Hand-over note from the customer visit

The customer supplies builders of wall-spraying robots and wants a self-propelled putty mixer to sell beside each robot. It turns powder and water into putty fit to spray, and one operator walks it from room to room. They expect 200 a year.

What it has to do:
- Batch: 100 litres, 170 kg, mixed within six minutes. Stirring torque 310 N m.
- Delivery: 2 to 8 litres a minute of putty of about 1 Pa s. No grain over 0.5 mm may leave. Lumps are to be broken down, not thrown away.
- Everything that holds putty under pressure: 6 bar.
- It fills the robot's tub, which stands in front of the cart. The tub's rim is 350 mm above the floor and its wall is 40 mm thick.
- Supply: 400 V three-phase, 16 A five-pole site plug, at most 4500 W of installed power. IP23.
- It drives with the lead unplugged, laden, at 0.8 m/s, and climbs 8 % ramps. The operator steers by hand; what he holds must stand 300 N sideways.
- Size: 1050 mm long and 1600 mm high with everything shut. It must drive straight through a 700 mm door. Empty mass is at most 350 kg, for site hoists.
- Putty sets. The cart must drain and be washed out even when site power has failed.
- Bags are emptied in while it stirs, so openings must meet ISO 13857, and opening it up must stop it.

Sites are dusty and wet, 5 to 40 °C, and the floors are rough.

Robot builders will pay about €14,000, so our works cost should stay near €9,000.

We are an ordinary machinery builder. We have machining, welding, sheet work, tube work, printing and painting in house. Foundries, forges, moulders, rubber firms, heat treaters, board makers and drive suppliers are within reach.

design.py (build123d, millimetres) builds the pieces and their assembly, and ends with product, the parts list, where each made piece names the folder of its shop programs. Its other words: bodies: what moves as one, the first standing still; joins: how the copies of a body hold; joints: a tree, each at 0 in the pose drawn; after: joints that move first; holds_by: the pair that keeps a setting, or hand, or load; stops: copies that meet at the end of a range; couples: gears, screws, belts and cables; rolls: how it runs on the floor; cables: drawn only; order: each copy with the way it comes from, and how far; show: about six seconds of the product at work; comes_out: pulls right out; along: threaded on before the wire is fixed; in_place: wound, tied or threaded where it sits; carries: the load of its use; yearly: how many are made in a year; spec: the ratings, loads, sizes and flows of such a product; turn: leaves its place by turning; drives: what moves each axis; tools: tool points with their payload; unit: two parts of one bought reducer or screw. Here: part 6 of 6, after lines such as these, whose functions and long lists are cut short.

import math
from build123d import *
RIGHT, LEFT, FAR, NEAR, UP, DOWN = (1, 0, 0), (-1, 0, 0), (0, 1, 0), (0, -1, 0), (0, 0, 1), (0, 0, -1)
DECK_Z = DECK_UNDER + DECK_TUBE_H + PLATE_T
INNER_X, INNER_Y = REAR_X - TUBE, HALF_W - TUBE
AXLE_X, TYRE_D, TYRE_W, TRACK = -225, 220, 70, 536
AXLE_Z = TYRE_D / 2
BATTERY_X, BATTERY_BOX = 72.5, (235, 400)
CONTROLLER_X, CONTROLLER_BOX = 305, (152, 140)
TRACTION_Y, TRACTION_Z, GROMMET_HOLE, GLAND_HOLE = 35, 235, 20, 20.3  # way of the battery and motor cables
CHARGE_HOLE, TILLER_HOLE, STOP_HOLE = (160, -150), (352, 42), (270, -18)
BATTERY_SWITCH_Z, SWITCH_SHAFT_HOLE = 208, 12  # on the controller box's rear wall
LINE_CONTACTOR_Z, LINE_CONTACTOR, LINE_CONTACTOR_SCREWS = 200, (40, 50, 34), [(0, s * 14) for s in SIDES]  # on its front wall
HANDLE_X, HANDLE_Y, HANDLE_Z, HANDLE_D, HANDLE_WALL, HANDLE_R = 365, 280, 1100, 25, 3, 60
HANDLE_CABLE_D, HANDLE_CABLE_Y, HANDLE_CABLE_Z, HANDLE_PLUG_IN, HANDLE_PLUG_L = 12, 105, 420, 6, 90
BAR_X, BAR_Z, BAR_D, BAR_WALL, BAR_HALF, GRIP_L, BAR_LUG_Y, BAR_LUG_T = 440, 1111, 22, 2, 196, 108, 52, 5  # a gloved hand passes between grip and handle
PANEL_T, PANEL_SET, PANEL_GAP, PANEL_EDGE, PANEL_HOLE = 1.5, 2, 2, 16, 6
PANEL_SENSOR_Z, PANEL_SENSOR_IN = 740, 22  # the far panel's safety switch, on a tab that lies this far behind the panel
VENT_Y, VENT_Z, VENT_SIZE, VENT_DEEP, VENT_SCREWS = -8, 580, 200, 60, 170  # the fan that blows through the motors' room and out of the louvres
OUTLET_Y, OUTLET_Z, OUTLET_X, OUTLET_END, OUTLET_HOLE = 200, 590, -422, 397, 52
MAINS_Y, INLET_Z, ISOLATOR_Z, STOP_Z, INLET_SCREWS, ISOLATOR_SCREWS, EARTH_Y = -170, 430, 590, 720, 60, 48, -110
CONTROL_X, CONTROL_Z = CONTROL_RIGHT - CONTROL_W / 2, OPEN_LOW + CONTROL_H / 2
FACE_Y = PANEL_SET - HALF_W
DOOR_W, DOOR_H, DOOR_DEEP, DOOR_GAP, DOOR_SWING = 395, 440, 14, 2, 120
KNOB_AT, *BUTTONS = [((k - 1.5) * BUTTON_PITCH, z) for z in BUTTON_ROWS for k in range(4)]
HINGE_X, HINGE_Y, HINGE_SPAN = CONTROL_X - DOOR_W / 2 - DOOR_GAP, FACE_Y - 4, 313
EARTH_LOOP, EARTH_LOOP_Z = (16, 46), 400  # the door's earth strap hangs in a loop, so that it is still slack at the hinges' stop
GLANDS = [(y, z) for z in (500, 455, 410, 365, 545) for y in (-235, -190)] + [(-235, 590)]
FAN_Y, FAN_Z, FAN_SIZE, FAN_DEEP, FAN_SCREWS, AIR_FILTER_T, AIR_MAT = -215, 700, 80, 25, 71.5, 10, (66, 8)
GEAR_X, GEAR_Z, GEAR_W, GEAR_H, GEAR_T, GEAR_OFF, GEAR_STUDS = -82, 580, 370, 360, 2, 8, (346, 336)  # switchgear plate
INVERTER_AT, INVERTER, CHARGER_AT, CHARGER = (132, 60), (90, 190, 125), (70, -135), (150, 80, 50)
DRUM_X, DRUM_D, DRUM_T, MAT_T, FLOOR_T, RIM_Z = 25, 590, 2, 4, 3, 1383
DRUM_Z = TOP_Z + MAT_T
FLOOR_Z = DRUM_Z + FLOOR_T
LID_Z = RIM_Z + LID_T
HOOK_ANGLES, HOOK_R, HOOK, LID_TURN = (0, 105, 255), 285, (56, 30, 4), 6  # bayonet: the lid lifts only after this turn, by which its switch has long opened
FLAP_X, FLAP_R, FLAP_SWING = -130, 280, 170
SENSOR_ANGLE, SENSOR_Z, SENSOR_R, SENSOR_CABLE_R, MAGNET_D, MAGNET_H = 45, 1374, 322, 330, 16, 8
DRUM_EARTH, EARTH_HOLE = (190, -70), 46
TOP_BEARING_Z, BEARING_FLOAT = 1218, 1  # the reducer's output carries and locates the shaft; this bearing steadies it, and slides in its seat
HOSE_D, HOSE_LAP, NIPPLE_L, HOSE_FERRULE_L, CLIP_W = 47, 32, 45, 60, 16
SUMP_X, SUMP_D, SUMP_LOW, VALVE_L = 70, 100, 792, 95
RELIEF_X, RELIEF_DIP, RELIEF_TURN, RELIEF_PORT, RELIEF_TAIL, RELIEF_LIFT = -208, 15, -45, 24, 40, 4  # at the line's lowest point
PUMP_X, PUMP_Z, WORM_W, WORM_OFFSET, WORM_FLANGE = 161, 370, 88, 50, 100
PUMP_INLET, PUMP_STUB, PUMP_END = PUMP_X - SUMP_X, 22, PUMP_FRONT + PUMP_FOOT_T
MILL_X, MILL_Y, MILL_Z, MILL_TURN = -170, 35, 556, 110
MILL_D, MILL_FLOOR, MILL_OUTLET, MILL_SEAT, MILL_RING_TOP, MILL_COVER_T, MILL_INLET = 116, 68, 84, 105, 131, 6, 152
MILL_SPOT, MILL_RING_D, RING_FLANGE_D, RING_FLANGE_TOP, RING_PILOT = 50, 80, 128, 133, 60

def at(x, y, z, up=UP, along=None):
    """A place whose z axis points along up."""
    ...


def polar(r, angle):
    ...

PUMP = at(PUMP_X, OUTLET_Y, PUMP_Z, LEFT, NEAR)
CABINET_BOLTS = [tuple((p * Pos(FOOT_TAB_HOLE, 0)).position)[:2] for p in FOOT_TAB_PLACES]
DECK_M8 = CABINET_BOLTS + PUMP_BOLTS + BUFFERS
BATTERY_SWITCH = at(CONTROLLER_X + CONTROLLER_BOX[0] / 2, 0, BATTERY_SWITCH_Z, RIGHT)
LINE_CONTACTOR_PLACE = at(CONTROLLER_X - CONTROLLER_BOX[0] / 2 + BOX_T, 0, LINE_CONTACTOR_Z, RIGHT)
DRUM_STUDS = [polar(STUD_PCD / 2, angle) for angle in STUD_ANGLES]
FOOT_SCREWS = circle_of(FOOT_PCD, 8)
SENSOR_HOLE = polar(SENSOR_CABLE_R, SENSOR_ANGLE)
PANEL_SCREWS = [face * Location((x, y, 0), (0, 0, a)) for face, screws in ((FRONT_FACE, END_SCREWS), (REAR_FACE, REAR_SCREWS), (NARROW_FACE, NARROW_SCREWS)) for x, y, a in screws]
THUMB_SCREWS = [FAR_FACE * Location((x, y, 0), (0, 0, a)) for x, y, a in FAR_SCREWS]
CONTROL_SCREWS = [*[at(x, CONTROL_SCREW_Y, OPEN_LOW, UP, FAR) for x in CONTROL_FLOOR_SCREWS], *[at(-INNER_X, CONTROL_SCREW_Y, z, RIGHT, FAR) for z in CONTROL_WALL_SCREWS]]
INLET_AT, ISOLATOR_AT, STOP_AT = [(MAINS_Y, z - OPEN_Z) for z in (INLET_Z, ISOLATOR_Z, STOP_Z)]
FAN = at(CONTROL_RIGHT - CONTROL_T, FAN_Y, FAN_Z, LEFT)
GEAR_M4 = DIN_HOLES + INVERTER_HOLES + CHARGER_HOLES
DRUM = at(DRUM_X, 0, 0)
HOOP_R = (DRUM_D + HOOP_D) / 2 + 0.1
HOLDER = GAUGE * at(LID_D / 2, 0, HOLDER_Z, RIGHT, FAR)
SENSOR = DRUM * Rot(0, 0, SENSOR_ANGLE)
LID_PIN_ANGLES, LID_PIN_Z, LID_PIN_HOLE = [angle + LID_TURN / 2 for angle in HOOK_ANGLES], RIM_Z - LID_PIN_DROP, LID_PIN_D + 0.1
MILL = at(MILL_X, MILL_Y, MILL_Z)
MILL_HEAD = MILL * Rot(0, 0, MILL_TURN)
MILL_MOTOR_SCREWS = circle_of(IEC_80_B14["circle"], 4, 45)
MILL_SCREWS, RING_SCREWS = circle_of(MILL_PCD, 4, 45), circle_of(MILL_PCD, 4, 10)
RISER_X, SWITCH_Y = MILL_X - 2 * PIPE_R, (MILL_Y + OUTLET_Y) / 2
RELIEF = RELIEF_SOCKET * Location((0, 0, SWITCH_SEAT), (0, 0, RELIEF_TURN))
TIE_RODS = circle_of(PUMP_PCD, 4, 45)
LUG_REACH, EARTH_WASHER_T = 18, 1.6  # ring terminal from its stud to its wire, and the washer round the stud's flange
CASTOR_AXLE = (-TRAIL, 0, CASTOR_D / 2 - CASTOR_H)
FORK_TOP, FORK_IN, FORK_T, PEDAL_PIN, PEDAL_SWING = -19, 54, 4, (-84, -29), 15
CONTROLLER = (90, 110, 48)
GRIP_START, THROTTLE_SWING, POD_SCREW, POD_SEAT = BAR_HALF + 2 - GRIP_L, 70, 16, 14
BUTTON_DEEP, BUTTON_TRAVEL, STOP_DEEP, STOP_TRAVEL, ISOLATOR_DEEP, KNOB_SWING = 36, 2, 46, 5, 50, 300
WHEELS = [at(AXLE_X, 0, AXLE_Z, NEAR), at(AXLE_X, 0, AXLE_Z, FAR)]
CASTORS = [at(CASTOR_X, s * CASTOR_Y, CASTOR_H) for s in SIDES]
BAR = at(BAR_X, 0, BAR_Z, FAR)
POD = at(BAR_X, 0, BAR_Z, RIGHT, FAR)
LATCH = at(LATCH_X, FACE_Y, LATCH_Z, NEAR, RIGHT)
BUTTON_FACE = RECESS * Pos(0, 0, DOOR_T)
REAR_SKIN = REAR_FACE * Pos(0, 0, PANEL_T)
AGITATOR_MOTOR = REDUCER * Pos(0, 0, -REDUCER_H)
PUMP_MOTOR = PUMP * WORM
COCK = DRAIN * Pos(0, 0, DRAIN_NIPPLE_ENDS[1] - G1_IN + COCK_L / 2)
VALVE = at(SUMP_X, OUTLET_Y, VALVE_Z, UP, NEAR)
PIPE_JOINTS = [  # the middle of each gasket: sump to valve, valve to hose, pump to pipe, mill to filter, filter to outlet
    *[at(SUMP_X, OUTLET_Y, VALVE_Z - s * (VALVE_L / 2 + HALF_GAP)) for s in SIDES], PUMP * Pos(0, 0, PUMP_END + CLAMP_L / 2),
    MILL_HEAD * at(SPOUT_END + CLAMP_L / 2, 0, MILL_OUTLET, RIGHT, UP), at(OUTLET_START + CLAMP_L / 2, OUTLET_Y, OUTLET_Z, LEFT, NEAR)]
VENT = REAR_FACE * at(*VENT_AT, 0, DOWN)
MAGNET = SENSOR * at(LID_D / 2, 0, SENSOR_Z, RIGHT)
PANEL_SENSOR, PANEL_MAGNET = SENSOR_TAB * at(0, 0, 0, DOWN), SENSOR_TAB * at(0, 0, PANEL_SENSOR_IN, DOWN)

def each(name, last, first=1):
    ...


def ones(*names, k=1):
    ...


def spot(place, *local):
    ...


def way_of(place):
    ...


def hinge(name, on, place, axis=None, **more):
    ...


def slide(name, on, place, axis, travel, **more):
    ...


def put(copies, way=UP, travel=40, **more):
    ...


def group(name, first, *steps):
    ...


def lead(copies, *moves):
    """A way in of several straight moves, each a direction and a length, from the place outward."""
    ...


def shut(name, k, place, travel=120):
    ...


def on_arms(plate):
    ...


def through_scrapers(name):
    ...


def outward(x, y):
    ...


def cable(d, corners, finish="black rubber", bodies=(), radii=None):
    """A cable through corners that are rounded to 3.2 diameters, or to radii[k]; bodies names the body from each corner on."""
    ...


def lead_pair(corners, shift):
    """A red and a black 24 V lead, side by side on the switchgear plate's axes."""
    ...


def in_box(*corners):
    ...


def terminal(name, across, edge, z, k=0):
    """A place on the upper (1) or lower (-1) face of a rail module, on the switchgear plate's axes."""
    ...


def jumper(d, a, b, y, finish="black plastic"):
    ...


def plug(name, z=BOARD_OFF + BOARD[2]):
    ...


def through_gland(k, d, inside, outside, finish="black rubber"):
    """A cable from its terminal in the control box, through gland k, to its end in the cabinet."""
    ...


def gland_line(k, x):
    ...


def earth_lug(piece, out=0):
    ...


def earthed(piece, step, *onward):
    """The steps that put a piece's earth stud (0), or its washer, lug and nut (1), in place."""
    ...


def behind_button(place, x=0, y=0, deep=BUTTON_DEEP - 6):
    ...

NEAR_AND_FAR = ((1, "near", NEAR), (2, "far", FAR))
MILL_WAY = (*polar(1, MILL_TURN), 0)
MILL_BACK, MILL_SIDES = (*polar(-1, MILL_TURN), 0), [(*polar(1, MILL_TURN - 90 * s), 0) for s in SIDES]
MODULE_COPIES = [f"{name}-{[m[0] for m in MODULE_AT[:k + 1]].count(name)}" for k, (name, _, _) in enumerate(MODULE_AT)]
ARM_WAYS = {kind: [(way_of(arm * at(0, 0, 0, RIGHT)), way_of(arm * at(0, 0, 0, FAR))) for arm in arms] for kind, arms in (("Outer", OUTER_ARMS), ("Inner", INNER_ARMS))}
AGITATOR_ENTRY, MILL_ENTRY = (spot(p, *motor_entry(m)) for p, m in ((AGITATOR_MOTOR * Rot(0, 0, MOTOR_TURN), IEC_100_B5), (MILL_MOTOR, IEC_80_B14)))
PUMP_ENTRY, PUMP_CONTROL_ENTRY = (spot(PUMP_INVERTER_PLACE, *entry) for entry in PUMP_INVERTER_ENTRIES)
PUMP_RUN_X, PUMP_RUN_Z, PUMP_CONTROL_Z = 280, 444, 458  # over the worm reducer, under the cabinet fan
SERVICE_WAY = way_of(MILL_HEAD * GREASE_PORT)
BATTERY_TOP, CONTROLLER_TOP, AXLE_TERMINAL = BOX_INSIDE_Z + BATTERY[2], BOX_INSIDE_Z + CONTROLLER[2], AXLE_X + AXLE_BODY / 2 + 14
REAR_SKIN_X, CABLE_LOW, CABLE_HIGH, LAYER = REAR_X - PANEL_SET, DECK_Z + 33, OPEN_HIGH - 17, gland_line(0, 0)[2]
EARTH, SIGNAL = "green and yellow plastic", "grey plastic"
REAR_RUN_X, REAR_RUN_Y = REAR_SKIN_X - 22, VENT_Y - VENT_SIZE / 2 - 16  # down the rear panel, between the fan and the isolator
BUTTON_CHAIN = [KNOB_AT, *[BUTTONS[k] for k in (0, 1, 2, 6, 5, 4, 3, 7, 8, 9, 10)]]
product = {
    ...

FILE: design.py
    "joints": [
        *[hinge(f"{side} wheel", "frame", WHEELS[k - 1] * Pos(0, 0, TRACK / 2), FAR) for k, side, _ in NEAR_AND_FAR],
        *[hinge(f"{side} swivel", "frame", CASTORS[k - 1]) for k, side, _ in NEAR_AND_FAR],
        *[hinge(f"{side} castor", f"{side} swivel", CASTORS[k - 1] * at(*CASTOR_AXLE, FAR)) for k, side, _ in NEAR_AND_FAR],
        *[hinge(f"{side} pedal", f"{side} swivel", CASTORS[k - 1] * at(PEDAL_PIN[0], 0, PEDAL_PIN[1], NEAR), range=[0, PEDAL_SWING], holds_by=ones("Castor pedal", "Castor fork", k=k)) for k, side, _ in NEAR_AND_FAR],
        hinge("agitator", "frame", DRUM * Pos(0, 0, TOP_BEARING_Z)), hinge("agitator rotor", "frame", AGITATOR_MOTOR),
        hinge("valve", "frame", VALVE, LEFT, range=[0, 90]), hinge("grinder", "frame", MILL), hinge("pump worm", "frame", PUMP_MOTOR), hinge("fan", "frame", FAN), hinge("cabinet fan", "frame", VENT),
        hinge("pump", "frame", PUMP),  # the rotor also circles 4.5 mm off the axis on its coupling rod; here both turn with the shaft
        hinge("door", "frame", at(HINGE_X, HINGE_Y, CONTROL_Z), DOWN, range=[0, DOOR_SWING], after={"latch": 90}, holds_by="hand"),
        hinge("latch", "door", LATCH, range=[0, 90], holds_by=ones("Latch lever", "Latch body")),
        hinge("speed knob", "door", BUTTON_FACE * Pos(*KNOB_AT), FAR, range=[0, KNOB_SWING], holds_by=ones("Potentiometer spindle", "Potentiometer")),
        *[slide(f"button {k + 1}", "door", BUTTON_FACE * Pos(*place), FAR, BUTTON_TRAVEL) for k, place in enumerate(BUTTONS)],
        {**hinge("lid", "frame", DRUM * Pos(0, 0, RIM_Z)), "type": "turn-slide", "range": {"turn": [0, LID_TURN], "slide": [0, 300]}, "after": {"lid.turn": LID_TURN}, "comes_out": True, "holds_by": "hand"},
        hinge("flap", "lid", DRUM * Pos(FLAP_X, 0, LID_Z + 2.25), FAR, range=[0, FLAP_SWING], holds_by="hand"),
        hinge("throttle", "frame", BAR * Pos(0, 0, GRIP_START), range=[0, THROTTLE_SWING], holds_by="hand"),
        slide("stop button", "frame", REAR_SKIN * Pos(*STOP_AT), LEFT, STOP_TRAVEL, holds_by=ones("Stop head", "Stop body")),
        hinge("isolator", "frame", REAR_SKIN * Pos(*ISOLATOR_AT), range=[0, 90], holds_by=ones("Isolator knob", "Isolator plate")),
        hinge("battery switch", "frame", BATTERY_SWITCH, range=[0, 90], holds_by=ones("Battery switch knob", "Battery switch plate")),
        hinge("drain cock", "frame", COCK, UP, range=[0, 90], holds_by=ones("Cock ball", "Cock body")),
        slide("relief", "frame", RELIEF, way_of(RELIEF), RELIEF_LIFT, holds_by=ones("Relief plunger", "Relief body")),
    ],
    "stops": [
        {"joint": "door", "at": 0, "between": ones("Door", "Door gasket")}, {"joint": "door", "at": DOOR_SWING, "between": ones("Hinge moving leaf", "Bezel")},
        {"joint": "flap", "at": 0, "between": ones("Flap", "Front grate")}, {"joint": "flap", "at": FLAP_SWING, "between": ones("Flap", "Lid bow")},
        *[{"joint": f"{side} pedal", "at": PEDAL_SWING, "between": ones("Castor pedal", "Castor tyre", k=k)} for k, side, _ in NEAR_AND_FAR],
    ],
    "couples": [
        {"follows": "agitator rotor", "drive": "agitator", "ratio": -23, "between": ones("Reducer input", "Reducer output"), "unit": True},
        {"follows": "pump worm", "drive": "pump", "ratio": 10, "between": ones("Worm", "Worm wheel"), "unit": True},
    ],
    "rolls": {"along": list(RIGHT), "wheels": [[f"{side} {kind}", f"{tyre}-{k}"] for kind, tyre in (("wheel", "Tyre"), ("castor", "Castor tyre")) for k, side, _ in NEAR_AND_FAR]},
    "drives": [
        *[{"joint": f"{side} wheel", "by": ["Transaxle motor-1", f"Half shaft-{k}"], "rated": 40, "peak": 60, "speed": 520, "brake": True} for k, side, _ in NEAR_AND_FAR],  # one motor drives both through the differential
        {"joint": "agitator", "by": ones("Agitator motor", "Agitator motor shaft"), "rated": 310, "peak": 465, "speed": 372},
        {"joint": "grinder", "by": ones("Mill motor", "Mill motor shaft"), "rated": 3.6, "peak": 8, "speed": 17100},
        {"joint": "pump", "by": ones("Pump motor", "Pump motor shaft"), "rated": 44, "peak": 66, "speed": 840},
        {"joint": "valve", "by": ones("Valve actuator", "Valve ball"), "rated": 15, "peak": 20, "speed": 15},
        {"joint": "fan", "by": ones("Fan frame", "Fan rotor"), "rated": 0.003, "peak": 0.006, "speed": 18000},
        {"joint": "cabinet fan", "by": ones("Cabinet fan frame", "Cabinet fan rotor"), "rated": 0.1, "peak": 0.15, "speed": 16000},
    ],
    "tools": [{"on": "Drum floor-1", "at": [DRUM_X, 0, FLOOR_Z + 185], "payload_kg": 170}],  # a batch of 100 litres, taken as one load at its middle
    "carries": [{"on": ["Drum floor-1"], "newtons": 1700}],
    # Supply rails
    # 400 V 16 A: mains inlet, isolator, terminal strip, 30 mA breaker, two safety contactors in series; then inverter 5.6 A (agitator motor, 4.9 A, 4 x 2.5 screened),
    #   mill starter (mill motor, 2.4 A, 4 x 1.5) and pump breaker (4 x 1.5 to the inverter on the pump motor, 1.9 A, whose leads rise through its base): 9.2 A with all three at full load.
    # Phases: agitator and pump take their direction from their inverters. The phase relay's contacts lie in the mill starter's coil and in the board's trip loop;
    #   with a wrong sequence nothing starts until the inlet's phase inverter is turned.
    # 230 V from the breaker's output: power supply 0.4 A, and back to ways of their own on the terminal strip for the charger 1.3 A and the cabinet fan 0.3 A.
    # Earth: a stud each on the cabinet frame, deck, rear panel, drum, control box and door, and a core in each motor cable.
    # 24 V 2.5 A from the power supply: safety relay and contactor coils 0.5 A; by the terminal strip, box fan 0.1 A and valve actuator 0.4 A; by the control board's 1.1 A fuse,
    #   buttons, speed knob, starter coil, valve relay, pressure switch and both inverters' run and speed, 0.5 A.
    # Safety relay: its two channels run through the stop button, the far panel's sensor, the lid sensor and the door's stop button, and only the door's reset button brings it back in.
    #   The panel sensor's return cores are crimped to spare cores of the stop button's cable.
    #   Its instant contacts tell the board and make the inverter brake the agitator (0.2 s); 0.5 s later the delayed ones take the torque off and drop both contactors.
    # Pump: the board sets its speed, 14 to 140 rpm (1 to 9.7 l/min), so that the pressure stays under 4 bar. The pressure switch's contact lies in the inverter's safe torque off,
    #   for both directions, and opens at 4.8 bar; the relief valve follows at 5.2. It runs only with the valve's limit switch at open, fills the mill at its lowest speed before that starts,
    #   and stops when the pressure falls away (drum empty, strainer choked) or an overload trips.
    # 24 V from the battery, fused at 50 A: battery switch, line contactor, traction controller, 63 A for seconds (transaxle motor 42 A, 2 x 6; its spring brake 0.8 A), with key, rocker,
    #   belly button and throttle on the cable inside the handle. The contactor's coil runs through the key, the stop button's third contact and the inlet's switch:
    #   each takes the battery off controller, motor and brake, and the spring brake holds the cart.
    # Each bundle of cores is drawn as one cable, without its ties to the frame; wires that share an earth stud are drawn to one lug
    "cables": [
        cable(11, [(REAR_SKIN_X - 22, MAINS_Y, INLET_Z + 28), (REAR_SKIN_X - 22, MAINS_Y, ISOLATOR_Z - 29)]),
        through_gland(2, 11, [gland_line(2, 58), terminal("Terminal strip", 28, -1, 36)], [(215, *GLANDS[2]), (215, MAINS_Y, ISOLATOR_Z), (REAR_SKIN_X - ISOLATOR_DEEP, MAINS_Y, ISOLATOR_Z)]),
        through_gland(0, 7, [gland_line(0, -116), (-116, 40, LAYER), terminal("Safety relay", -4.5, -1, 50)], [(197, *GLANDS[0]), (197, MAINS_Y, STOP_Z), (REAR_SKIN_X - STOP_DEEP, MAINS_Y, STOP_Z)], SIGNAL),
        through_gland(1, 6, [gland_line(1, 180), (120, -66, LAYER), (-106, -66, LAYER), (-106, 40, LAYER), terminal("Safety relay", 5.5, -1, 50)],
                      [(238, *GLANDS[1]), (238, -140, 505), (236, -135, 640), (256, -120, CABLE_HIGH), spot(DRUM, *SENSOR_HOLE, CABLE_HIGH), *[spot(SENSOR, r, 0, z) for r, z in ((SENSOR_CABLE_R, DRUM_Z + 30), (HOOP_R + 8, DRUM_Z + 90), (HOOP_R + 8, SENSOR_Z - 110), (SENSOR_R + 52, SENSOR_Z - 40), (SENSOR_R + 52, SENSOR_Z), (SENSOR_R + 31, SENSOR_Z))]], SIGNAL),
        through_gland(3, 9, [gland_line(3, 192), (150, -110, 68), (-60, -110, 68), terminal("Pump breaker", -5, -1, 48)],
                      [(250, *GLANDS[3]), (250, -110, PUMP_RUN_Z), (PUMP_RUN_X, -40, PUMP_RUN_Z), (PUMP_RUN_X, PUMP_ENTRY[1], PUMP_RUN_Z), (*PUMP_ENTRY[:2], PUMP_RUN_Z), PUMP_ENTRY]),
        through_gland(10, 6, [gland_line(10, 192), (192, -20, 108), (192, -88, 108), (plug("pump")[0], -88, 108), plug("pump", 60), plug("pump")],
                      [(256, *GLANDS[10]), (256, -160, 500), (256, -120, PUMP_CONTROL_Z), (PUMP_RUN_X, -40, PUMP_CONTROL_Z), (PUMP_RUN_X, PUMP_CONTROL_ENTRY[1], PUMP_CONTROL_Z), (*PUMP_CONTROL_ENTRY[:2], PUMP_CONTROL_Z), PUMP_CONTROL_ENTRY], SIGNAL),
        through_gland(4, 7, [gland_line(4, -19), (-19, -100, 84), terminal("Valve relay", 0, -1, 42)],
                      [(232, *GLANDS[4]), (232, -150, 440), (200, -100, 480), (200, -100, 735), (150, 105, 735), (SUMP_X - 84, 105, 735), (SUMP_X - 84, OUTLET_Y - 31, 735)], SIGNAL),
        through_gland(5, 11, [gland_line(5, 162), (162, INVERTER_AT[1] - INVERTER[1] / 2, 22)], [(215, *GLANDS[5]), (215, AGITATOR_ENTRY[1], GLANDS[5][1]), (*AGITATOR_ENTRY[:2], GLANDS[5][1]), AGITATOR_ENTRY], "orange plastic"),
        through_gland(6, 9, [gland_line(6, -142), terminal("Mill starter", -0.5, -1, 48)], [(265, *GLANDS[6]), (265, MILL_ENTRY[1], CABLE_LOW), (*MILL_ENTRY[:2], CABLE_LOW), MILL_ENTRY]),
        through_gland(7, 8, [gland_line(7, 120), (120, CHARGER_AT[1] - CHARGER[1] / 2, gland_line(7, 0)[2])], [(225, *GLANDS[7]), (225, -125, GLANDS[7][1]), (*CHARGE_HOLE, GLANDS[7][1]), (*CHARGE_HOLE, BATTERY_TOP)]),
        through_gland(8, 7, [gland_line(8, 192), (170, -58, LAYER), (62, -58, LAYER), terminal("Terminal strip", 36, -1, 44)], [(280, *GLANDS[8]), (280, VENT_Y - VENT_SIZE / 2, GLANDS[8][1])]),
        through_gland(9, 6, [gland_line(9, 192), (186, -70, 62), (186, -195, 62), (plug("process")[0], -195, 62), plug("process", 62), plug("process")],
                      [(188, *GLANDS[9]), (188, -120, 500), (188, -120, 336), (-316, -120, 336), (-316, SWITCH_Y, 336), (-316, SWITCH_Y, 440), (RISER_X - 13, SWITCH_Y, 440)], SIGNAL),
        jumper(5, terminal("Terminal strip", -22, 1, 36), terminal("Breaker", 18, -1, 36), 55),
        jumper(5, terminal("Breaker", 18, 1, 36), terminal("Contactor", -6, 1, 36), 177),
        jumper(5, terminal("Contactor", 0, -1, 50), terminal("Contactor", -8, -1, 50, 1), 58),
        jumper(5, terminal("Contactor", 2, 1, 40, 1), (INVERTER_AT[0] - 22, INVERTER_AT[1] + INVERTER[1] / 2, 40), 177),
        jumper(4, terminal("Contactor", 12, -1, 22, 1), terminal("Pump breaker", 12, 1, 22), 57),
        jumper(4, terminal("Pump breaker", -7, 1, 22), terminal("Phase relay", 10, 1, 22), 57),
        jumper(4, terminal("Phase relay", -4, 1, 22), terminal("Mill starter", 0, 1, 22), 57),
        jumper(4, terminal("Breaker", -22, 1, 44), terminal("Power supply", 0, 1, 44), 177),
        cable(4, in_box(terminal("Breaker", 0, 1, 50), (terminal("Breaker", 0, 1, 50)[0], 190, 50), (76, 190, 50), (76, 52, 50), (48, 52, 40), terminal("Terminal strip", 18, 1, 40))),
        *[jumper(3, terminal("Power supply", 0, -1, z), terminal("Terminal strip", -8, 1, z), 52, finish) for z, finish in ((12, "red plastic"), (16, "black plastic"))],
        jumper(3, terminal("Terminal strip", -28, 1, 28), terminal("Valve relay", 0, 1, 28), 49, "red plastic"),
        jumper(4, terminal("Safety relay", 6, 1, 58), (INVERTER_AT[0], INVERTER_AT[1] + INVERTER[1] / 2, 58), 184, SIGNAL),
        jumper(3, terminal("Power supply", 10, -1, 38), terminal("Safety relay", 0, -1, 38), 56, SIGNAL),
        jumper(3, terminal("Safety relay", 0, 1, 22), terminal("Contactor", 10, 1, 22), 174, SIGNAL),
        jumper(3, terminal("Contactor", 12, 1, 54), terminal("Contactor", -10, 1, 54, 1), 168, SIGNAL),
        cable(5, in_box(terminal("Terminal strip", -20, -1, 25), (10, CHARGER_AT[1] + CHARGER[1] / 2, 25))),
        cable(3, in_box(terminal("Power supply", -10, -1, 50), (-154, 55, 50), (-176, 55, 50), (-176, plug("supply")[1], 50), plug("supply", 50), plug("supply")), "red plastic"),
        cable(4, in_box(plug("coils"), plug("coils", 36), terminal("Phase relay", -2, -1, 36)), SIGNAL),
        jumper(3, terminal("Phase relay", -12, -1, 22), terminal("Mill starter", 0, -1, 22), -54, SIGNAL),
        *lead_pair([Vector(plug("coils")) + (4, 0, 0), Vector(plug("coils", 22)) + (4, 0, 0), (plug("coils")[0] + 4, -60, 22), (-22, -60, 22), terminal("Valve relay", -3, -1, 22)], (3.2, 0, 3.2)),
        cable(4, in_box(plug("inverter"), plug("inverter", 33), (INVERTER_AT[0] - 22, -58, 33), (INVERTER_AT[0] - 22, INVERTER_AT[1] - INVERTER[1] / 2, 33)), SIGNAL),
        cable(3, in_box(plug("safety"), plug("safety", 56), (-110, -130, 56), (-184, -130, 56), (-184, 178, 56), (terminal("Safety relay", -6, 1, 56)[0], 178, 56), terminal("Safety relay", -6, 1, 56)), SIGNAL),
        cable(3, in_box(Vector(plug("safety")) + (5, 0, 0), Vector(plug("safety", 23)) + (5, 0, 0), (-60, -116, 26), (-90, -104, 30), terminal("Phase relay", 10, -1, 30)), SIGNAL),
        cable(3, in_box(Vector(plug("process")) + (7, 0, 0), Vector(plug("process", 46)) + (7, 0, 0), (plug("process")[0] + 7, -110, 46), (-14, -62, 34), terminal("Valve relay", 5, -1, 34)), SIGNAL),
        *lead_pair([(205, FAN_Z - GEAR_Z - 40, 68), (205, -56, 68), (190, -56, 12), (40, -56, 12), terminal("Terminal strip", 10, -1, 12)], (3.5, 0, 3.5)),
        cable(4, in_box(terminal("Terminal strip", 36, 1, 30), (66, 50, 30), (78, 80, 12), (78, 172, 12), (GEAR_STUDS[0] / 2 - 5, GEAR_STUDS[1] / 2, 4)), EARTH),
        cable(6, [*in_box(plug("door"), plug("door", 58), (-165, -152, 58)), (HINGE_X + 14, FACE_Y + 50, 440), (HINGE_X + 14, FACE_Y + 50, 480), (HINGE_X + 26, FACE_Y + 24, 600), (HINGE_X + 26, FACE_Y + 28, behind_button(KNOB_AT)[2]), behind_button(KNOB_AT, -8.2, 0, 8)],
              SIGNAL, bodies=["frame"] * 5 + ["door"]),
        cable(3, [behind_button(KNOB_AT, 8.2, 0, 8), behind_button(BUTTONS[0], -9.5, 0, 20)], SIGNAL, bodies=["door"]),
        cable(5, [*in_box(terminal("Safety relay", 0, 1, 62), (terminal("Safety relay", 0, 1, 62)[0], 180, 62), (-130, 180, 100), (-176, 180, 100), (-176, -40, 100), (-166, -128, 104), (-124, -128, 116)),
                  (HINGE_X + 56, FACE_Y + 34, 520), (HINGE_X + 40, FACE_Y + 40, behind_button(BUTTONS[3])[2]), behind_button(BUTTONS[3], -9.5, 0, 22)], SIGNAL, bodies=["frame"] * 7 + ["door"]),
        *[cable(3, [behind_button(p, *((Vector(*q) - Vector(*p)).normalized() * 9.5).to_tuple()[:2]) for p, q in ((a, b), (b, a))], SIGNAL, bodies=["door"]) for a, b in zip(BUTTON_CHAIN[1:], BUTTON_CHAIN[2:])],
        cable(3, [behind_button(BUTTONS[10], 0, -9.5), behind_button(BUTTONS[10], 0, -24), behind_button(BUTTONS[7], -24, -24), behind_button(KNOB_AT, -24, -30, 8), behind_button(KNOB_AT, 0, -30, 8), behind_button(KNOB_AT, 0, -8.2, 8)], bodies=["door"]),
        cable(4, [*in_box(terminal("Terminal strip", 18, -1, 44), (50, -75, 58), (30, -150, 104), (-202, -150, 104)), earth_lug("Control box-1")], EARTH),
        cable(4, [earth_lug("Control box-1"), earth_lug("Control box-1", EARTH_LOOP[0]), *[(*earth_lug("Control box-1", out)[:2], EARTH_LOOP_Z) for out in EARTH_LOOP],
                  (HINGE_X + 8, FACE_Y + 36, 500), (HINGE_X + 16, FACE_Y + 28, 580), earth_lug("Door-1", 22), earth_lug("Door-1")], EARTH, bodies=["frame"] * 5 + ["door"]),
        *[cable(4, [*way, earth_lug("Short sill-2", 30), earth_lug("Short sill-2")], EARTH) for way in (
            [(REAR_SKIN_X - 22, MAINS_Y, INLET_Z - 28), (REAR_SKIN_X - 22, MAINS_Y, 360), (305, -62, 360)], [earth_lug("Rear panel-1"), earth_lug("Rear panel-1", 25), (315, -58, 350)],
            [earth_lug("Deck plate-1"), earth_lug("Deck plate-1", 30), (280, -40, 335)], [earth_lug("Drum floor-1"), spot(DRUM, DRUM_EARTH[0] + LUG_REACH + 2, DRUM_EARTH[1], 760), (REAR_RUN_X - 14, REAR_RUN_Y, 700), (REAR_RUN_X - 14, REAR_RUN_Y, 400)])],
        cable(5, [(REAR_RUN_X, MAINS_Y + 15, STOP_Z), (REAR_RUN_X, REAR_RUN_Y, STOP_Z), (REAR_RUN_X, REAR_RUN_Y, INLET_Z), (REAR_RUN_X, MAINS_Y + 28, INLET_Z)], SIGNAL),
        cable(5, [spot(PANEL_SENSOR, 0, 0, 31), (INNER_X - PANEL_EDGE, -60, PANEL_SENSOR_Z), (REAR_RUN_X - 12, -110, STOP_Z + 12), (REAR_RUN_X - 12, MAINS_Y + 15, STOP_Z + 12)], SIGNAL),
        cable(6, [(REAR_SKIN_X - 36, MAINS_Y, INLET_Z), (262, MAINS_Y, INLET_Z), (276, -90, 380), (*STOP_HOLE, 360), (*STOP_HOLE, 266), spot(LINE_CONTACTOR_PLACE, -10, 42, 24), spot(LINE_CONTACTOR_PLACE, -10, LINE_CONTACTOR[1] / 2, 24)], SIGNAL),
        cable(10, [(BATTERY_X + 40, -TRACTION_Y, BATTERY_TOP), (BATTERY_X + 85, -TRACTION_Y, TRACTION_Z), (CONTROLLER_X - 25, -TRACTION_Y, TRACTION_Z),
                   spot(BATTERY_SWITCH, -16, 16, -ISOLATOR_DEEP - 18), spot(BATTERY_SWITCH, -16, 16, -ISOLATOR_DEEP)], "red plastic"),
        cable(10, [spot(BATTERY_SWITCH, 0, LINE_CONTACTOR_Z - BATTERY_SWITCH_Z, -ISOLATOR_DEEP), spot(LINE_CONTACTOR_PLACE, 0, 0, LINE_CONTACTOR[2])], "red plastic"),
        *[cable(5, [spot(LINE_CONTACTOR_PLACE, y, -LINE_CONTACTOR[1] / 2, 10), spot(LINE_CONTACTOR_PLACE, y, -55, 10), (CONTROLLER_X - CONTROLLER[0] / 2, y, LINE_CONTACTOR_Z - 55)], finish)
          for y, finish in ((-8, "red plastic"), (8, "black plastic"))],
        cable(4, [spot(LINE_CONTACTOR_PLACE, 12, -14, LINE_CONTACTOR[2]), (CONTROLLER_X - 22, 12, LINE_CONTACTOR_Z - 14), (CONTROLLER_X - 22, 12, CONTROLLER_TOP)], SIGNAL),
        cable(10, [(CONTROLLER_X - 15, TRACTION_Y, CONTROLLER_TOP), (CONTROLLER_X - 15, TRACTION_Y, TRACTION_Z), (AXLE_TERMINAL + 38, TRACTION_Y, TRACTION_Z), (AXLE_TERMINAL + 38, TRACTION_Y, AXLE_Z), (AXLE_TERMINAL, TRACTION_Y, AXLE_Z)]),
        cable(4, [(AXLE_TERMINAL - 6, TRACTION_Y + 38, AXLE_Z), (AXLE_TERMINAL - 6, 106, AXLE_Z), (AXLE_X + 50, 106, AXLE_Z)]),
        cable(6, [spot(POD, 30, -21, 13), spot(POD, 30, -60, 13), (HANDLE_X, HANDLE_CABLE_Y - 1, HANDLE_Z - 50), (HANDLE_X, HANDLE_CABLE_Y - 1, HANDLE_Z), (HANDLE_X, HANDLE_Y, HANDLE_Z), (HANDLE_X, HANDLE_Y, HANDLE_CABLE_Z - 1),
                  (HANDLE_X, HANDLE_Y - 50, HANDLE_CABLE_Z - 1), (*TILLER_HOLE, DECK_Z + 45), (*TILLER_HOLE, TRACTION_Z), (CONTROLLER_X + 30, TILLER_HOLE[1], CONTROLLER_TOP)], radii={4: HANDLE_R}),
        cable(3, [(BAR_X + 10, GRIP_START - 22, BAR_Z - 15.5), (BAR_X + 10, BAR_LUG_Y - 8, BAR_Z - 15.5)]),
    ],
    "order": [
        {"put": ["Deck plate-1"]}, put(each("Deck nut", len(DECK_M8)), DOWN), put(each("Deck side", 2), DOWN), put(ones("Deck front", "Deck rear"), DOWN), put([*each("Deck cross tube", 2), "Deck box tube-1"], DOWN), put(each("Deck spout", 2), DOWN),
        *[step for k in (1, 2) for step in (group(f"bracket {k}", f"Axle bracket-{k}", put(each("Axle nut", 2 * k, 2 * k - 1), UP, 100)), put(f"@bracket {k}", DOWN))],
        put(each("Castor pad", 2), DOWN), put(each("Handle cheek", 4)), put(each("Battery box nut", 4)), *earthed("Deck plate-1", 0), put(each("Rivet nut", 4), DOWN), *earthed("Deck plate-1", 1),
        put(each("Gland", len(GLANDS) + 3, len(GLANDS) + 1)), put(each("Gland nut", len(GLANDS) + 3, len(GLANDS) + 1), DOWN, 50),
        put([*ones("Transaxle case", "Transaxle motor", "Transaxle brake", "Transaxle tube"), *each("Half shaft", 2)], DOWN, 80), put(each("Axle screw", 4), DOWN, 110), put(each("Wheel key", 2), RIGHT, 20),
        *[put(copies, way, 90) for k, _, way in NEAR_AND_FAR for copies in (f"Wheel hub-{k}", f"Hub washer-{k}", f"Hub screw-{k}", ones("Rim", "Tyre", k=k), each("Wheel bolt", 4 * k, 4 * k - 3), f"Hub cap-{k}")],
        *[put(ones("Castor plate", "Castor fork", "Castor pedal", "Castor centre", "Castor tyre", k=k), DOWN) for k in (1, 2)], *[lead(each("Castor bolt", 8)[k - 1::2], (DOWN, 24), (way, 20), (DOWN, 220)) for k, _, way in NEAR_AND_FAR],
        group("strap", "Battery strap-1", put(each("Strap nut", 2), UP, 110)),
        group("battery box", "Battery box-1", put("Box grommet-1", LEFT), put(each("Box grommet", 3, 2), RIGHT),
              *[lead(f"Battery pad-{k}", (way, 30), (UP, 180)) for k, way in ((1, RIGHT), (2, LEFT))], put("Battery-1", UP, 180), put("@strap", UP, 180), put(each("Strap screw", 2), DOWN)),
        put("@battery box", DOWN, 180), put(each("Battery box screw", 4), DOWN),
        group("controller box", "Controller box-1", put(each("Box grommet", 5, 4), LEFT), put("Traction controller-1", UP, 150), put(each("Controller screw", 2), DOWN),
              lead("Line contactor-1", (RIGHT, 10), (UP, 90)), put(each("Line contactor screw", 2), LEFT), lead("Battery switch body-1", (LEFT, 10), (UP, 90)),
              put(ones("Battery switch plate", "Battery switch knob"), RIGHT), put(each("Battery switch screw", 4), RIGHT)),
        put("@controller box", DOWN, 150), put(each("Controller box screw", 4), DOWN, 50),
        group("pump drive", "Coupling rod-1", put("Pump shaft-1", RIGHT, 60), put("Pump rotor-1", LEFT, 60), put(each("Joint pin", 2), NEAR), {"put": each("Joint boot", 2), "in_place": "opened"}),  # the boots are stretched over the heads
        group("suction housing", "Pump tube-1", put("Pump lantern-1", RIGHT), put("Pump collar-1", LEFT), put("Hose nipple-1"), put("Drain nipple-1", FAR), put("Pump seal-1", LEFT, 170), put("@pump drive", LEFT, 270), put("Pump key-1", NEAR)),
        group("discharge flange", "Discharge flange-1", put("Ferrule-2", LEFT)),
        *[group(f"tie rod {k}", f"Tie rod-{k}", put(f"Tie nut-{k}", RIGHT)) for k in range(1, 5)],
        group("pump", ones("Worm case", "Worm wheel", "Worm"), put(ones("Pump motor", "Pump motor cowl", "Pump motor shaft"), UP, 60), *[lead(f"Pump motor bolt-{k + 1}", (DOWN, 22), (way_of(PUMP_MOTOR * at(0, 0, 0, (x, y, 0), UP)), 100)) for k, (x, y) in enumerate(MILL_MOTOR_SCREWS)],
              put("Pump foot-2", RIGHT), put(each("Pump foot screw", 4), RIGHT), put("@suction housing", LEFT, 110), put("Pump washer-1", RIGHT), put("Pump end screw-1", RIGHT),
              *[lead(f"@tie rod {k + 1}", (LEFT, 26), ((0, -x, y), 1)) for k, (x, y) in enumerate(TIE_RODS)],
              put("Pump stator-1", LEFT, 180), put("@discharge flange", LEFT, 60), put("Pump foot-1", LEFT, 60), put(each("Tie nut", 8, 5), LEFT)),
        put("@pump"), put(each("Deck screw", 4), UP, 20), put("Pipe gasket-3", LEFT),
        group("suction hose", "Suction hose-1", put("Hose clip-1", DOWN), put("Hose clip-2"), put("Hose ferrule-1", UP, 50)), put("@suction hose", UP, 50),
        put("Pipe gasket-2"), put(ones("Valve body", "Valve ball", "Valve actuator", "Valve lever")), *shut("Pipe clamp", 2, PIPE_JOINTS[1]), put("Pipe gasket-1"),
        *[put([*each("Buffer plate", 2 * k, 2 * k - 1), f"Buffer rubber-{k}"]) for k in range(1, 5)], put(each("Mill post", 4)),
        group("mill housing", "Mill housing-1", put("Mill spout-1", MILL_WAY), put("Ferrule-4", MILL_WAY), put("Mill seal-1", DOWN), put("Grease nipple-1", SERVICE_WAY), put("Mill adjuster-1"), put("Pipe gasket-4", MILL_WAY)),
        group("mill spindle", "Mill spindle-1", put(ones("Thrust bearing inner", "Thrust bearing outer"), DOWN), put("Spindle circlip-1", DOWN)),
        group("mill ring", "Mill ring-1", put("Mill O-ring-1", DOWN)),
        group("nose", "Mill nose-1", put("Nose O-ring-1", DOWN, 50)),
        # Slinger and face seal are pressed with the spindle's lower end on an anvil, through the adapter's bore; the motor follows.
        group("mill", "Mill adapter-1", put("@mill spindle", UP, 60), put("Bearing retainer-1", UP, 100), put(each("Retainer screw", 4), UP, 110),
              put("Mill slinger-1", UP, 90), put("@mill housing", UP, 100), put(each("Mill screw", 4), UP, 120), put(ones("Face seal seat", "Face seal head"), UP, 80), lead("Mill key-1", (MILL_WAY, 10), (UP, 50)),
              put("Mill rotor-1", UP, 120), put("@nose", UP, 80), put(ones("Nose seal ring", "Nose seal lip")), put("Nose screw-1", UP, 80),
              put(ones("Mill motor", "Mill motor cowl", "Mill motor shaft"), DOWN, 60), put(each("Mill motor screw", 4), UP, 160), put("@mill ring", UP, 60)),
        put("@mill", UP, 280), put(each("Post screw", 4), UP, 160),
        group("cabinet", "Top plate-1", put(each("Post", 4), DOWN), put([*each("Long rail", 2), *each("Long sill", 2)], DOWN, 560), put(each("Short rail", 4), DOWN, 560), put(each("Short sill", 2), DOWN), put("Drive plate-1", DOWN, 60),
              *[put(f"Panel tab-{k + 1}", way_of(place)) for k, place in enumerate(PANEL_SCREWS + CONTROL_SCREWS + THUMB_SCREWS)], put(each("Foot tab", 6), DOWN), put("Sensor tab-1", LEFT), *earthed("Short sill-2", 0, (RIGHT, 60)), put("Plate grommet-1"), *earthed("Short sill-2", 1, (RIGHT, 60)),
              put(ones("Reducer case", "Reducer output", "Reducer input"), DOWN, 540), put(each("Reducer bolt", 6)), put(ones("Agitator motor", "Agitator motor cowl", "Agitator motor shaft"), DOWN, 440), put(each("Motor bolt", 4), DOWN, 34)),
        put("@cabinet", UP, 520), *[lead(f"Cabinet screw-{k + 1}", (UP, 45), (outward(x, y), 120)) for k, (x, y) in enumerate(CABINET_BOLTS)],
        group("spindle", "Agitator shaft-1", put("Shaft journal-1", UP, 130), put("Journal pin-1", FAR, 60), put("Shaft key-1", RIGHT)), put("@spindle", UP, 100),
        group("column", "Sleeve foot-1", put("Sleeve-1"), put("Sleeve head-1")), put("@column", UP, 520), put(each("Foot screw", len(FOOT_SCREWS))), put(ones("Bearing inner", "Bearing outer"), UP, 120), put("Drum mat-1", UP, 520),
        group("drum", "Drum floor-1", put("Sump-1", DOWN), put("Ferrule-1", DOWN), put("Standpipe-1"), put(each("Baffle", 2), UP, 340), put(each("Drum stud", len(DRUM_STUDS)), DOWN), *earthed("Drum floor-1", 0), put("Drum shell-1", UP, 460),
              put("Hoop-1", DOWN, 220), put("Hoop-2", UP, 100), put("Front lug-1", LEFT), put("Rear lug-1", RIGHT), put("Sensor bracket-1", way_of(SENSOR * at(0, 0, 0, RIGHT))),
              *[put(f"Lid pin-{k + 1}", (*polar(1, angle), 0)) for k, angle in enumerate(LID_PIN_ANGLES)], put("Strainer-1", UP, 580), put(each("Strainer screw", 3), UP, 580)),
        put("@drum", UP, 580), *[lead(f"Drum nut-{k + 1}", (DOWN, 50), (outward(x, y), 180)) for k, (x, y) in enumerate(DRUM_STUDS)], *earthed("Drum floor-1", 1, (RIGHT, 160)),
        lead("Pipe clamp-1", (NEAR, 34), (LEFT, 190), (FAR, 200)), put("Pipe clamp screw jaw-1", FAR, 130),
        group("seal cap", "Seal cap-1", put("Agitator seal-1"), put("Cap O-ring-1", DOWN)), put("Standpipe gasket-1", UP, 160), put("@seal cap", UP, 160), put(each("Cap screw", 4), UP, 160), put("Shaft key-2", RIGHT, 20),
        group("sensor", "Lid sensor-1", put("Sensor nut-2", way_of(SENSOR * at(0, 0, 0, RIGHT)), 50)), put("Sensor nut-1"), put("@sensor", way_of(SENSOR * at(0, 0, 0, RIGHT)), 40),
        group("paddles", "Paddle hub-1", *[put(f"{kind} arm-{k + 1}", ways[0]) for kind in ARM_WAYS for k, ways in enumerate(ARM_WAYS[kind])],
              put(each("Arm cap", 4), DOWN), put(each("Arm tie", 4), DOWN, 100), *[put(each("Mixing blade", 2 * k + 2, 2 * k + 1), ways[1]) for k, ways in enumerate(ARM_WAYS["Inner"])], *on_arms("carrier"),
              *on_arms("scraper"), *through_scrapers("Scraper sleeve"), *on_arms("strip"), *through_scrapers("Scraper screw")),
        put("@paddles", UP, 580), put("Water cone-1", UP, 80), put("Paddle washer-1", UP, 80), put("Paddle screw-1", UP, 80),
        group("mill cover", "Mill cover-1", put("Return bend-1"), put("Hose nipple-3", DOWN), put("Mill O-ring-2", DOWN)), lead("@mill cover", (UP, 10), (FAR, 130), (DOWN, 14), (LEFT, 260)),
        *[lead(f"Cover screw-{k + 1}", (UP, 36), (FAR if spot(MILL_HEAD, x, y, 0)[1] > MILL_Y else NEAR, 380)) for k, (x, y) in enumerate(RING_SCREWS)],
        group("riser hose", "Riser hose-1", put("Hose clip-3", DOWN), put("Hose clip-4")), lead("@riser hose", (DOWN, HOSE_LAP + 1), (LEFT, 100)),
        group("transfer pipe", "Transfer pipe-1", put("Ferrule-3", RIGHT), put("Hose nipple-2"), put("Switch socket-1"), put("Switch socket-2", way_of(RELIEF)), put("Pressure switch-1")), lead("@transfer pipe", (LEFT, 2.5), (DOWN, HOSE_LAP + 1), (LEFT, 180)),
        lead("Pipe clamp-3", (DOWN, 27), (FAR, 160)), lead("Pipe clamp screw jaw-3", (UP, 40), (FAR, 160)),
        lead(ones("Relief body", "Relief plunger"), (way_of(RELIEF), 20), (FAR, 100)), {"put": ["Spill hose-1"], "in_place": "threaded"}, {"put": ["Spill clip-1"], "along": "Spill hose-1"},
        put(ones("Cock body", "Cock ball"), FAR, 80), put("Pump inverter-1", FAR, 80), put(each("Pump inverter screw", 4), FAR, 90),
        group("filter head", "Filter head-1", put("Ferrule-5", MILL_BACK), put("Ferrule-6", LEFT)), lead("@filter head", (MILL_WAY, 4), (LEFT, 170)),
        lead("Pipe clamp-4", (MILL_SIDES[0], 45), (LEFT, 150)), lead("Pipe clamp screw jaw-4", (MILL_SIDES[1], 35), (FAR, 200)),
        put("Pipe gasket-5", LEFT, 80), put("Front panel-1", LEFT), put(each("Panel screw", 4), LEFT),
        group("outlet", "Outlet pipe-1", put("Ferrule-7", RIGHT), {"put": ["Outlet grommet-1"], "along": "Outlet pipe-1"}), put("@outlet", LEFT, 80),
        lead("Pipe clamp-5", (DOWN, 100), (RIGHT, 60), (FAR, 160)), lead("Pipe clamp screw jaw-5", (UP, 90), (RIGHT, 60), (FAR, 160)),
        group("basket", "Filter element-1", put("Basket O-ring-1")),
        group("bowl", "Filter tube-1", put("Filter floor-1", DOWN), put("Filter ferrule-1"), put("Filter gasket-1"), put("@basket", UP, 100)), lead("@bowl", (DOWN, 76), (FAR, 170)),
        *[lead(jaw, (way, 25), (DOWN, 100), (RIGHT, 15), (FAR, 220)) for jaw, way in (("Filter clamp-1", NEAR), ("Filter clamp screw jaw-1", FAR))],

        group("switchgear", "Gear plate-1", put([*each("Unit nut", len(GEAR_M4)), *each("Board nut", 4)], FAR), put(each("Din rail", 2), NEAR), put(each("Rail screw", 4), NEAR), put(MODULE_COPIES, NEAR), put(ones("Inverter", "Charger"), NEAR), put(each("Unit screw", 4), NEAR),
              put(each("Standoff", 4), NEAR), put("Control board-1", NEAR), put(each("Board screw", 4), NEAR)),
        group("bezel", "Bezel-1", put(each("Hinge nut", 4), FAR)),
        *[group(f"air filter {k}", f"Air filter-{k}", put(f"Air mat-{k}", LEFT)) for k in (1, 2)],
        group("control box", "Control box-1", put(each("Gear stud", 4), FAR), put(each("Air filter stud", 4), LEFT), *earthed("Control box-1", 0, (NEAR, 130)), put("Door frame-1", NEAR), put("@bezel", NEAR), put("Door gasket-1", NEAR), *earthed("Control box-1", 1, (NEAR, 130)),
              put(each("Gland", len(GLANDS)), RIGHT), lead(each("Gland nut", len(GLANDS)), (LEFT, 50), (NEAR, 160)),
              lead(ones("Fan frame", "Fan rotor"), (LEFT, 40), (NEAR, 140)), put("@air filter 1", RIGHT), put(each("Fan screw", 4), RIGHT), lead("@air filter 2", (RIGHT, 40), (NEAR, 160)),
              lead(each("Air filter nut", 4), (RIGHT, 40), (NEAR, 160)), put(each("Gear spacer", 4), NEAR, 180), lead("@switchgear", (NEAR, 14), ((0.6, 0, -0.8), 10), (NEAR, 170)), put(each("Gear nut", 4), NEAR, 180)),
        put("@control box", NEAR, 190), lead(each("Panel screw", 18, 17), (UP, 40), (NEAR, 100)), lead(each("Panel screw", 20, 19), (RIGHT, 40), (NEAR, 100)),
        group("door", "Door-1", put(each("Hinge nut", 8, 5), FAR), put("Button plate-1", FAR), *earthed("Door-1", 0), *earthed("Door-1", 1),
              *[put(ones("Button body", "Button cap", k=k + 1), NEAR, 70) for k in range(len(BUTTONS))], put(each("Button nut", len(BUTTONS)), FAR, 50),
              put(ones("Potentiometer", "Potentiometer spindle"), FAR), put(each("Potentiometer screw", 2), NEAR), put("Knob-1", NEAR), put(ones("Latch body", "Latch lever"), NEAR), put(each("Latch screw", 2), FAR),
              put("Latch cam-1", FAR), put("Cam screw-1", FAR), *[put(ones("Hinge fixed leaf", "Hinge moving leaf", k=k), NEAR) for k in (1, 2)], put(each("Hinge screw", 8, 5), NEAR)),
        {"put": ["@door"], "turn": {"at": [CONTROL_X + DOOR_W / 2, FACE_Y + DOOR_DEEP, CONTROL_Z], "axis": list(UP), "angle": 2.4}, "path": [[-19, -0.8, 0], [0, -90, 0]]}, put(each("Hinge screw", 4), NEAR),
        group("rear panel", "Rear panel-1", *earthed("Rear panel-1", 0), *earthed("Rear panel-1", 1), put("Mains inlet-1", RIGHT, 60), put(each("Inlet screw", 4), RIGHT), put(each("Inlet nut", 4), LEFT), put("Isolator body-1", LEFT), put(ones("Isolator plate", "Isolator knob"), RIGHT),
              put(each("Isolator screw", 4), RIGHT), put(ones("Stop body", "Stop head"), RIGHT), put("Stop nut-1", LEFT), put("Stop contacts-1", LEFT), put(ones("Cabinet fan frame", "Cabinet fan rotor"), LEFT), put(each("Cabinet fan screw", 4), RIGHT)),
        lead("@rear panel", (RIGHT, 6), (UP, 10), (RIGHT, 80)), put(each("Panel screw", 12, 5), RIGHT), put("Narrow panel-1", NEAR), put(each("Panel screw", 16, 13), NEAR),
        group("panel sensor", "Panel sensor-1", put("Sensor nut-3", FAR, 50)), put("Sensor nut-4", DOWN), put("@panel sensor", FAR, 60),
        group("far panel", "Far panel-1", put("Magnet stud-2", NEAR), put("Panel magnet-1", NEAR)), put("@far panel", FAR), put(each("Thumb screw", len(THUMB_SCREWS)), FAR),
        group("handlebar", "Handlebar-1", *[put(f"Handlebar lug-{k}", way, 220) for k, _, way in NEAR_AND_FAR]),
        group("handle", "Handle-1", put(each("Handle plug", 2), DOWN, 100), put("Handle brace-1", DOWN, 560), put("@handlebar", (BAR_X - HANDLE_X, 0, BAR_Z - HANDLE_Z)), put("Handle grommet-1", NEAR), put("Handle grommet-2", DOWN),
              put("Grip-1", NEAR, 130), put(ones("Throttle housing", "Throttle grip"), FAR, 150),
              put("Pod strap-1", UP, 40, turn={"at": spot(BAR), "axis": list(FAR), "angle": 90}), put("Switch pod-1", RIGHT), put(each("Pod screw", 2), RIGHT)),
        put("@handle", UP, 110), *[put(copies, way, 50) for k, _, out in NEAR_AND_FAR for copies, way in ((each("Handle bolt", 2 * k, 2 * k - 1), out), (each("Handle nut", 2 * k, 2 * k - 1), [-v for v in out]))],
        group("dip rod", "Rod grip-1", put("Dip rod-1", DOWN)),
        group("lid", "Lid-1", put("Lid skirt-1", DOWN), put(ones("Front grate", "Rear grate"), DOWN), put(each("Lid hook", 3), DOWN), put("Lid bow-1"), put("Flap-1"), put("Flap pull-1"), put(ones("Flap hinge fixed leaf", "Flap hinge moving leaf")),
              put(each("Holder stud", 2), way_of(HOLDER)), put("Magnet stud-1", way_of(MAGNET)), put("Lid magnet-1", way_of(MAGNET)), put("Rod holder-1", way_of(HOLDER)), put(each("Holder nut", 2), way_of(HOLDER)), put("Lid gasket-1", DOWN)),
        put("@lid", UP, 60, turn={"at": spot(DRUM), "axis": list(UP), "angle": LID_TURN}), put("@dip rod", UP, 270),
    ],
    "show": [
        {"move": {"throttle": 50, "roll": 350}, "seconds": 1.3},
        {"move": {"throttle": 0, "near pedal": PEDAL_SWING, "far pedal": PEDAL_SWING, "flap": 110, "latch": 90}, "seconds": 0.7},
        {"move": {"door": 100, "agitator": 240, "fan": 1440}, "seconds": 1},
        {"move": {"agitator": 640, "fan": 3600}, "seconds": 1.1, "steady": True},
        {"move": {"valve": 90, "door": 0, "flap": 0, "agitator": 890}, "seconds": 0.8},
        {"move": {"latch": 0, "agitator": 1440, "grinder": 7200, "pump": -1260, "fan": 7200}, "seconds": 1.5, "steady": True},
    ],
    "spec": {
        "size": [914, 624, 1406],
        "grams": 260000,
        "volts": 400, "watts": 4500, "ip": 23,
        "loads": [{"joint": "agitator", "newton_metres": 310}, {"joint": "pump", "newton_metres": 44}, {"on": "Handlebar-1", "newtons": 300, "way": list(FAR)}, {"in": "Filter tube-1", "bar": 6}, {"in": "Mill housing-1", "bar": 6}],
        "flows": [  # from the drum to the pump under the batch's weight; from the pump to the mill's cones; from behind their gap through the filter
            {"of": "water-based putty", "bar": 0.1, "in": [SUMP_X, OUTLET_Y, FLOOR_Z - 12], "out": [SUMP_X, OUTLET_Y, PUMP_Z + PUMP_STUB + 10], "open": {"valve": 90}, "shut": {"valve": 0}, "bore": 25},
            {"of": "water-based putty", "bar": 6, "in": spot(PUMP, 0, 0, PUMP_END), "out": spot(MILL, 0, 0, MILL_INLET + 5), "bore": 25},
            {"of": "water-based putty", "bar": 6, "in": spot(MILL_HEAD, MILL_SPOT, 0, MILL_OUTLET), "out": [OUTLET_X, OUTLET_Y, OUTLET_END + 5], "bore": 5}],
    },
}
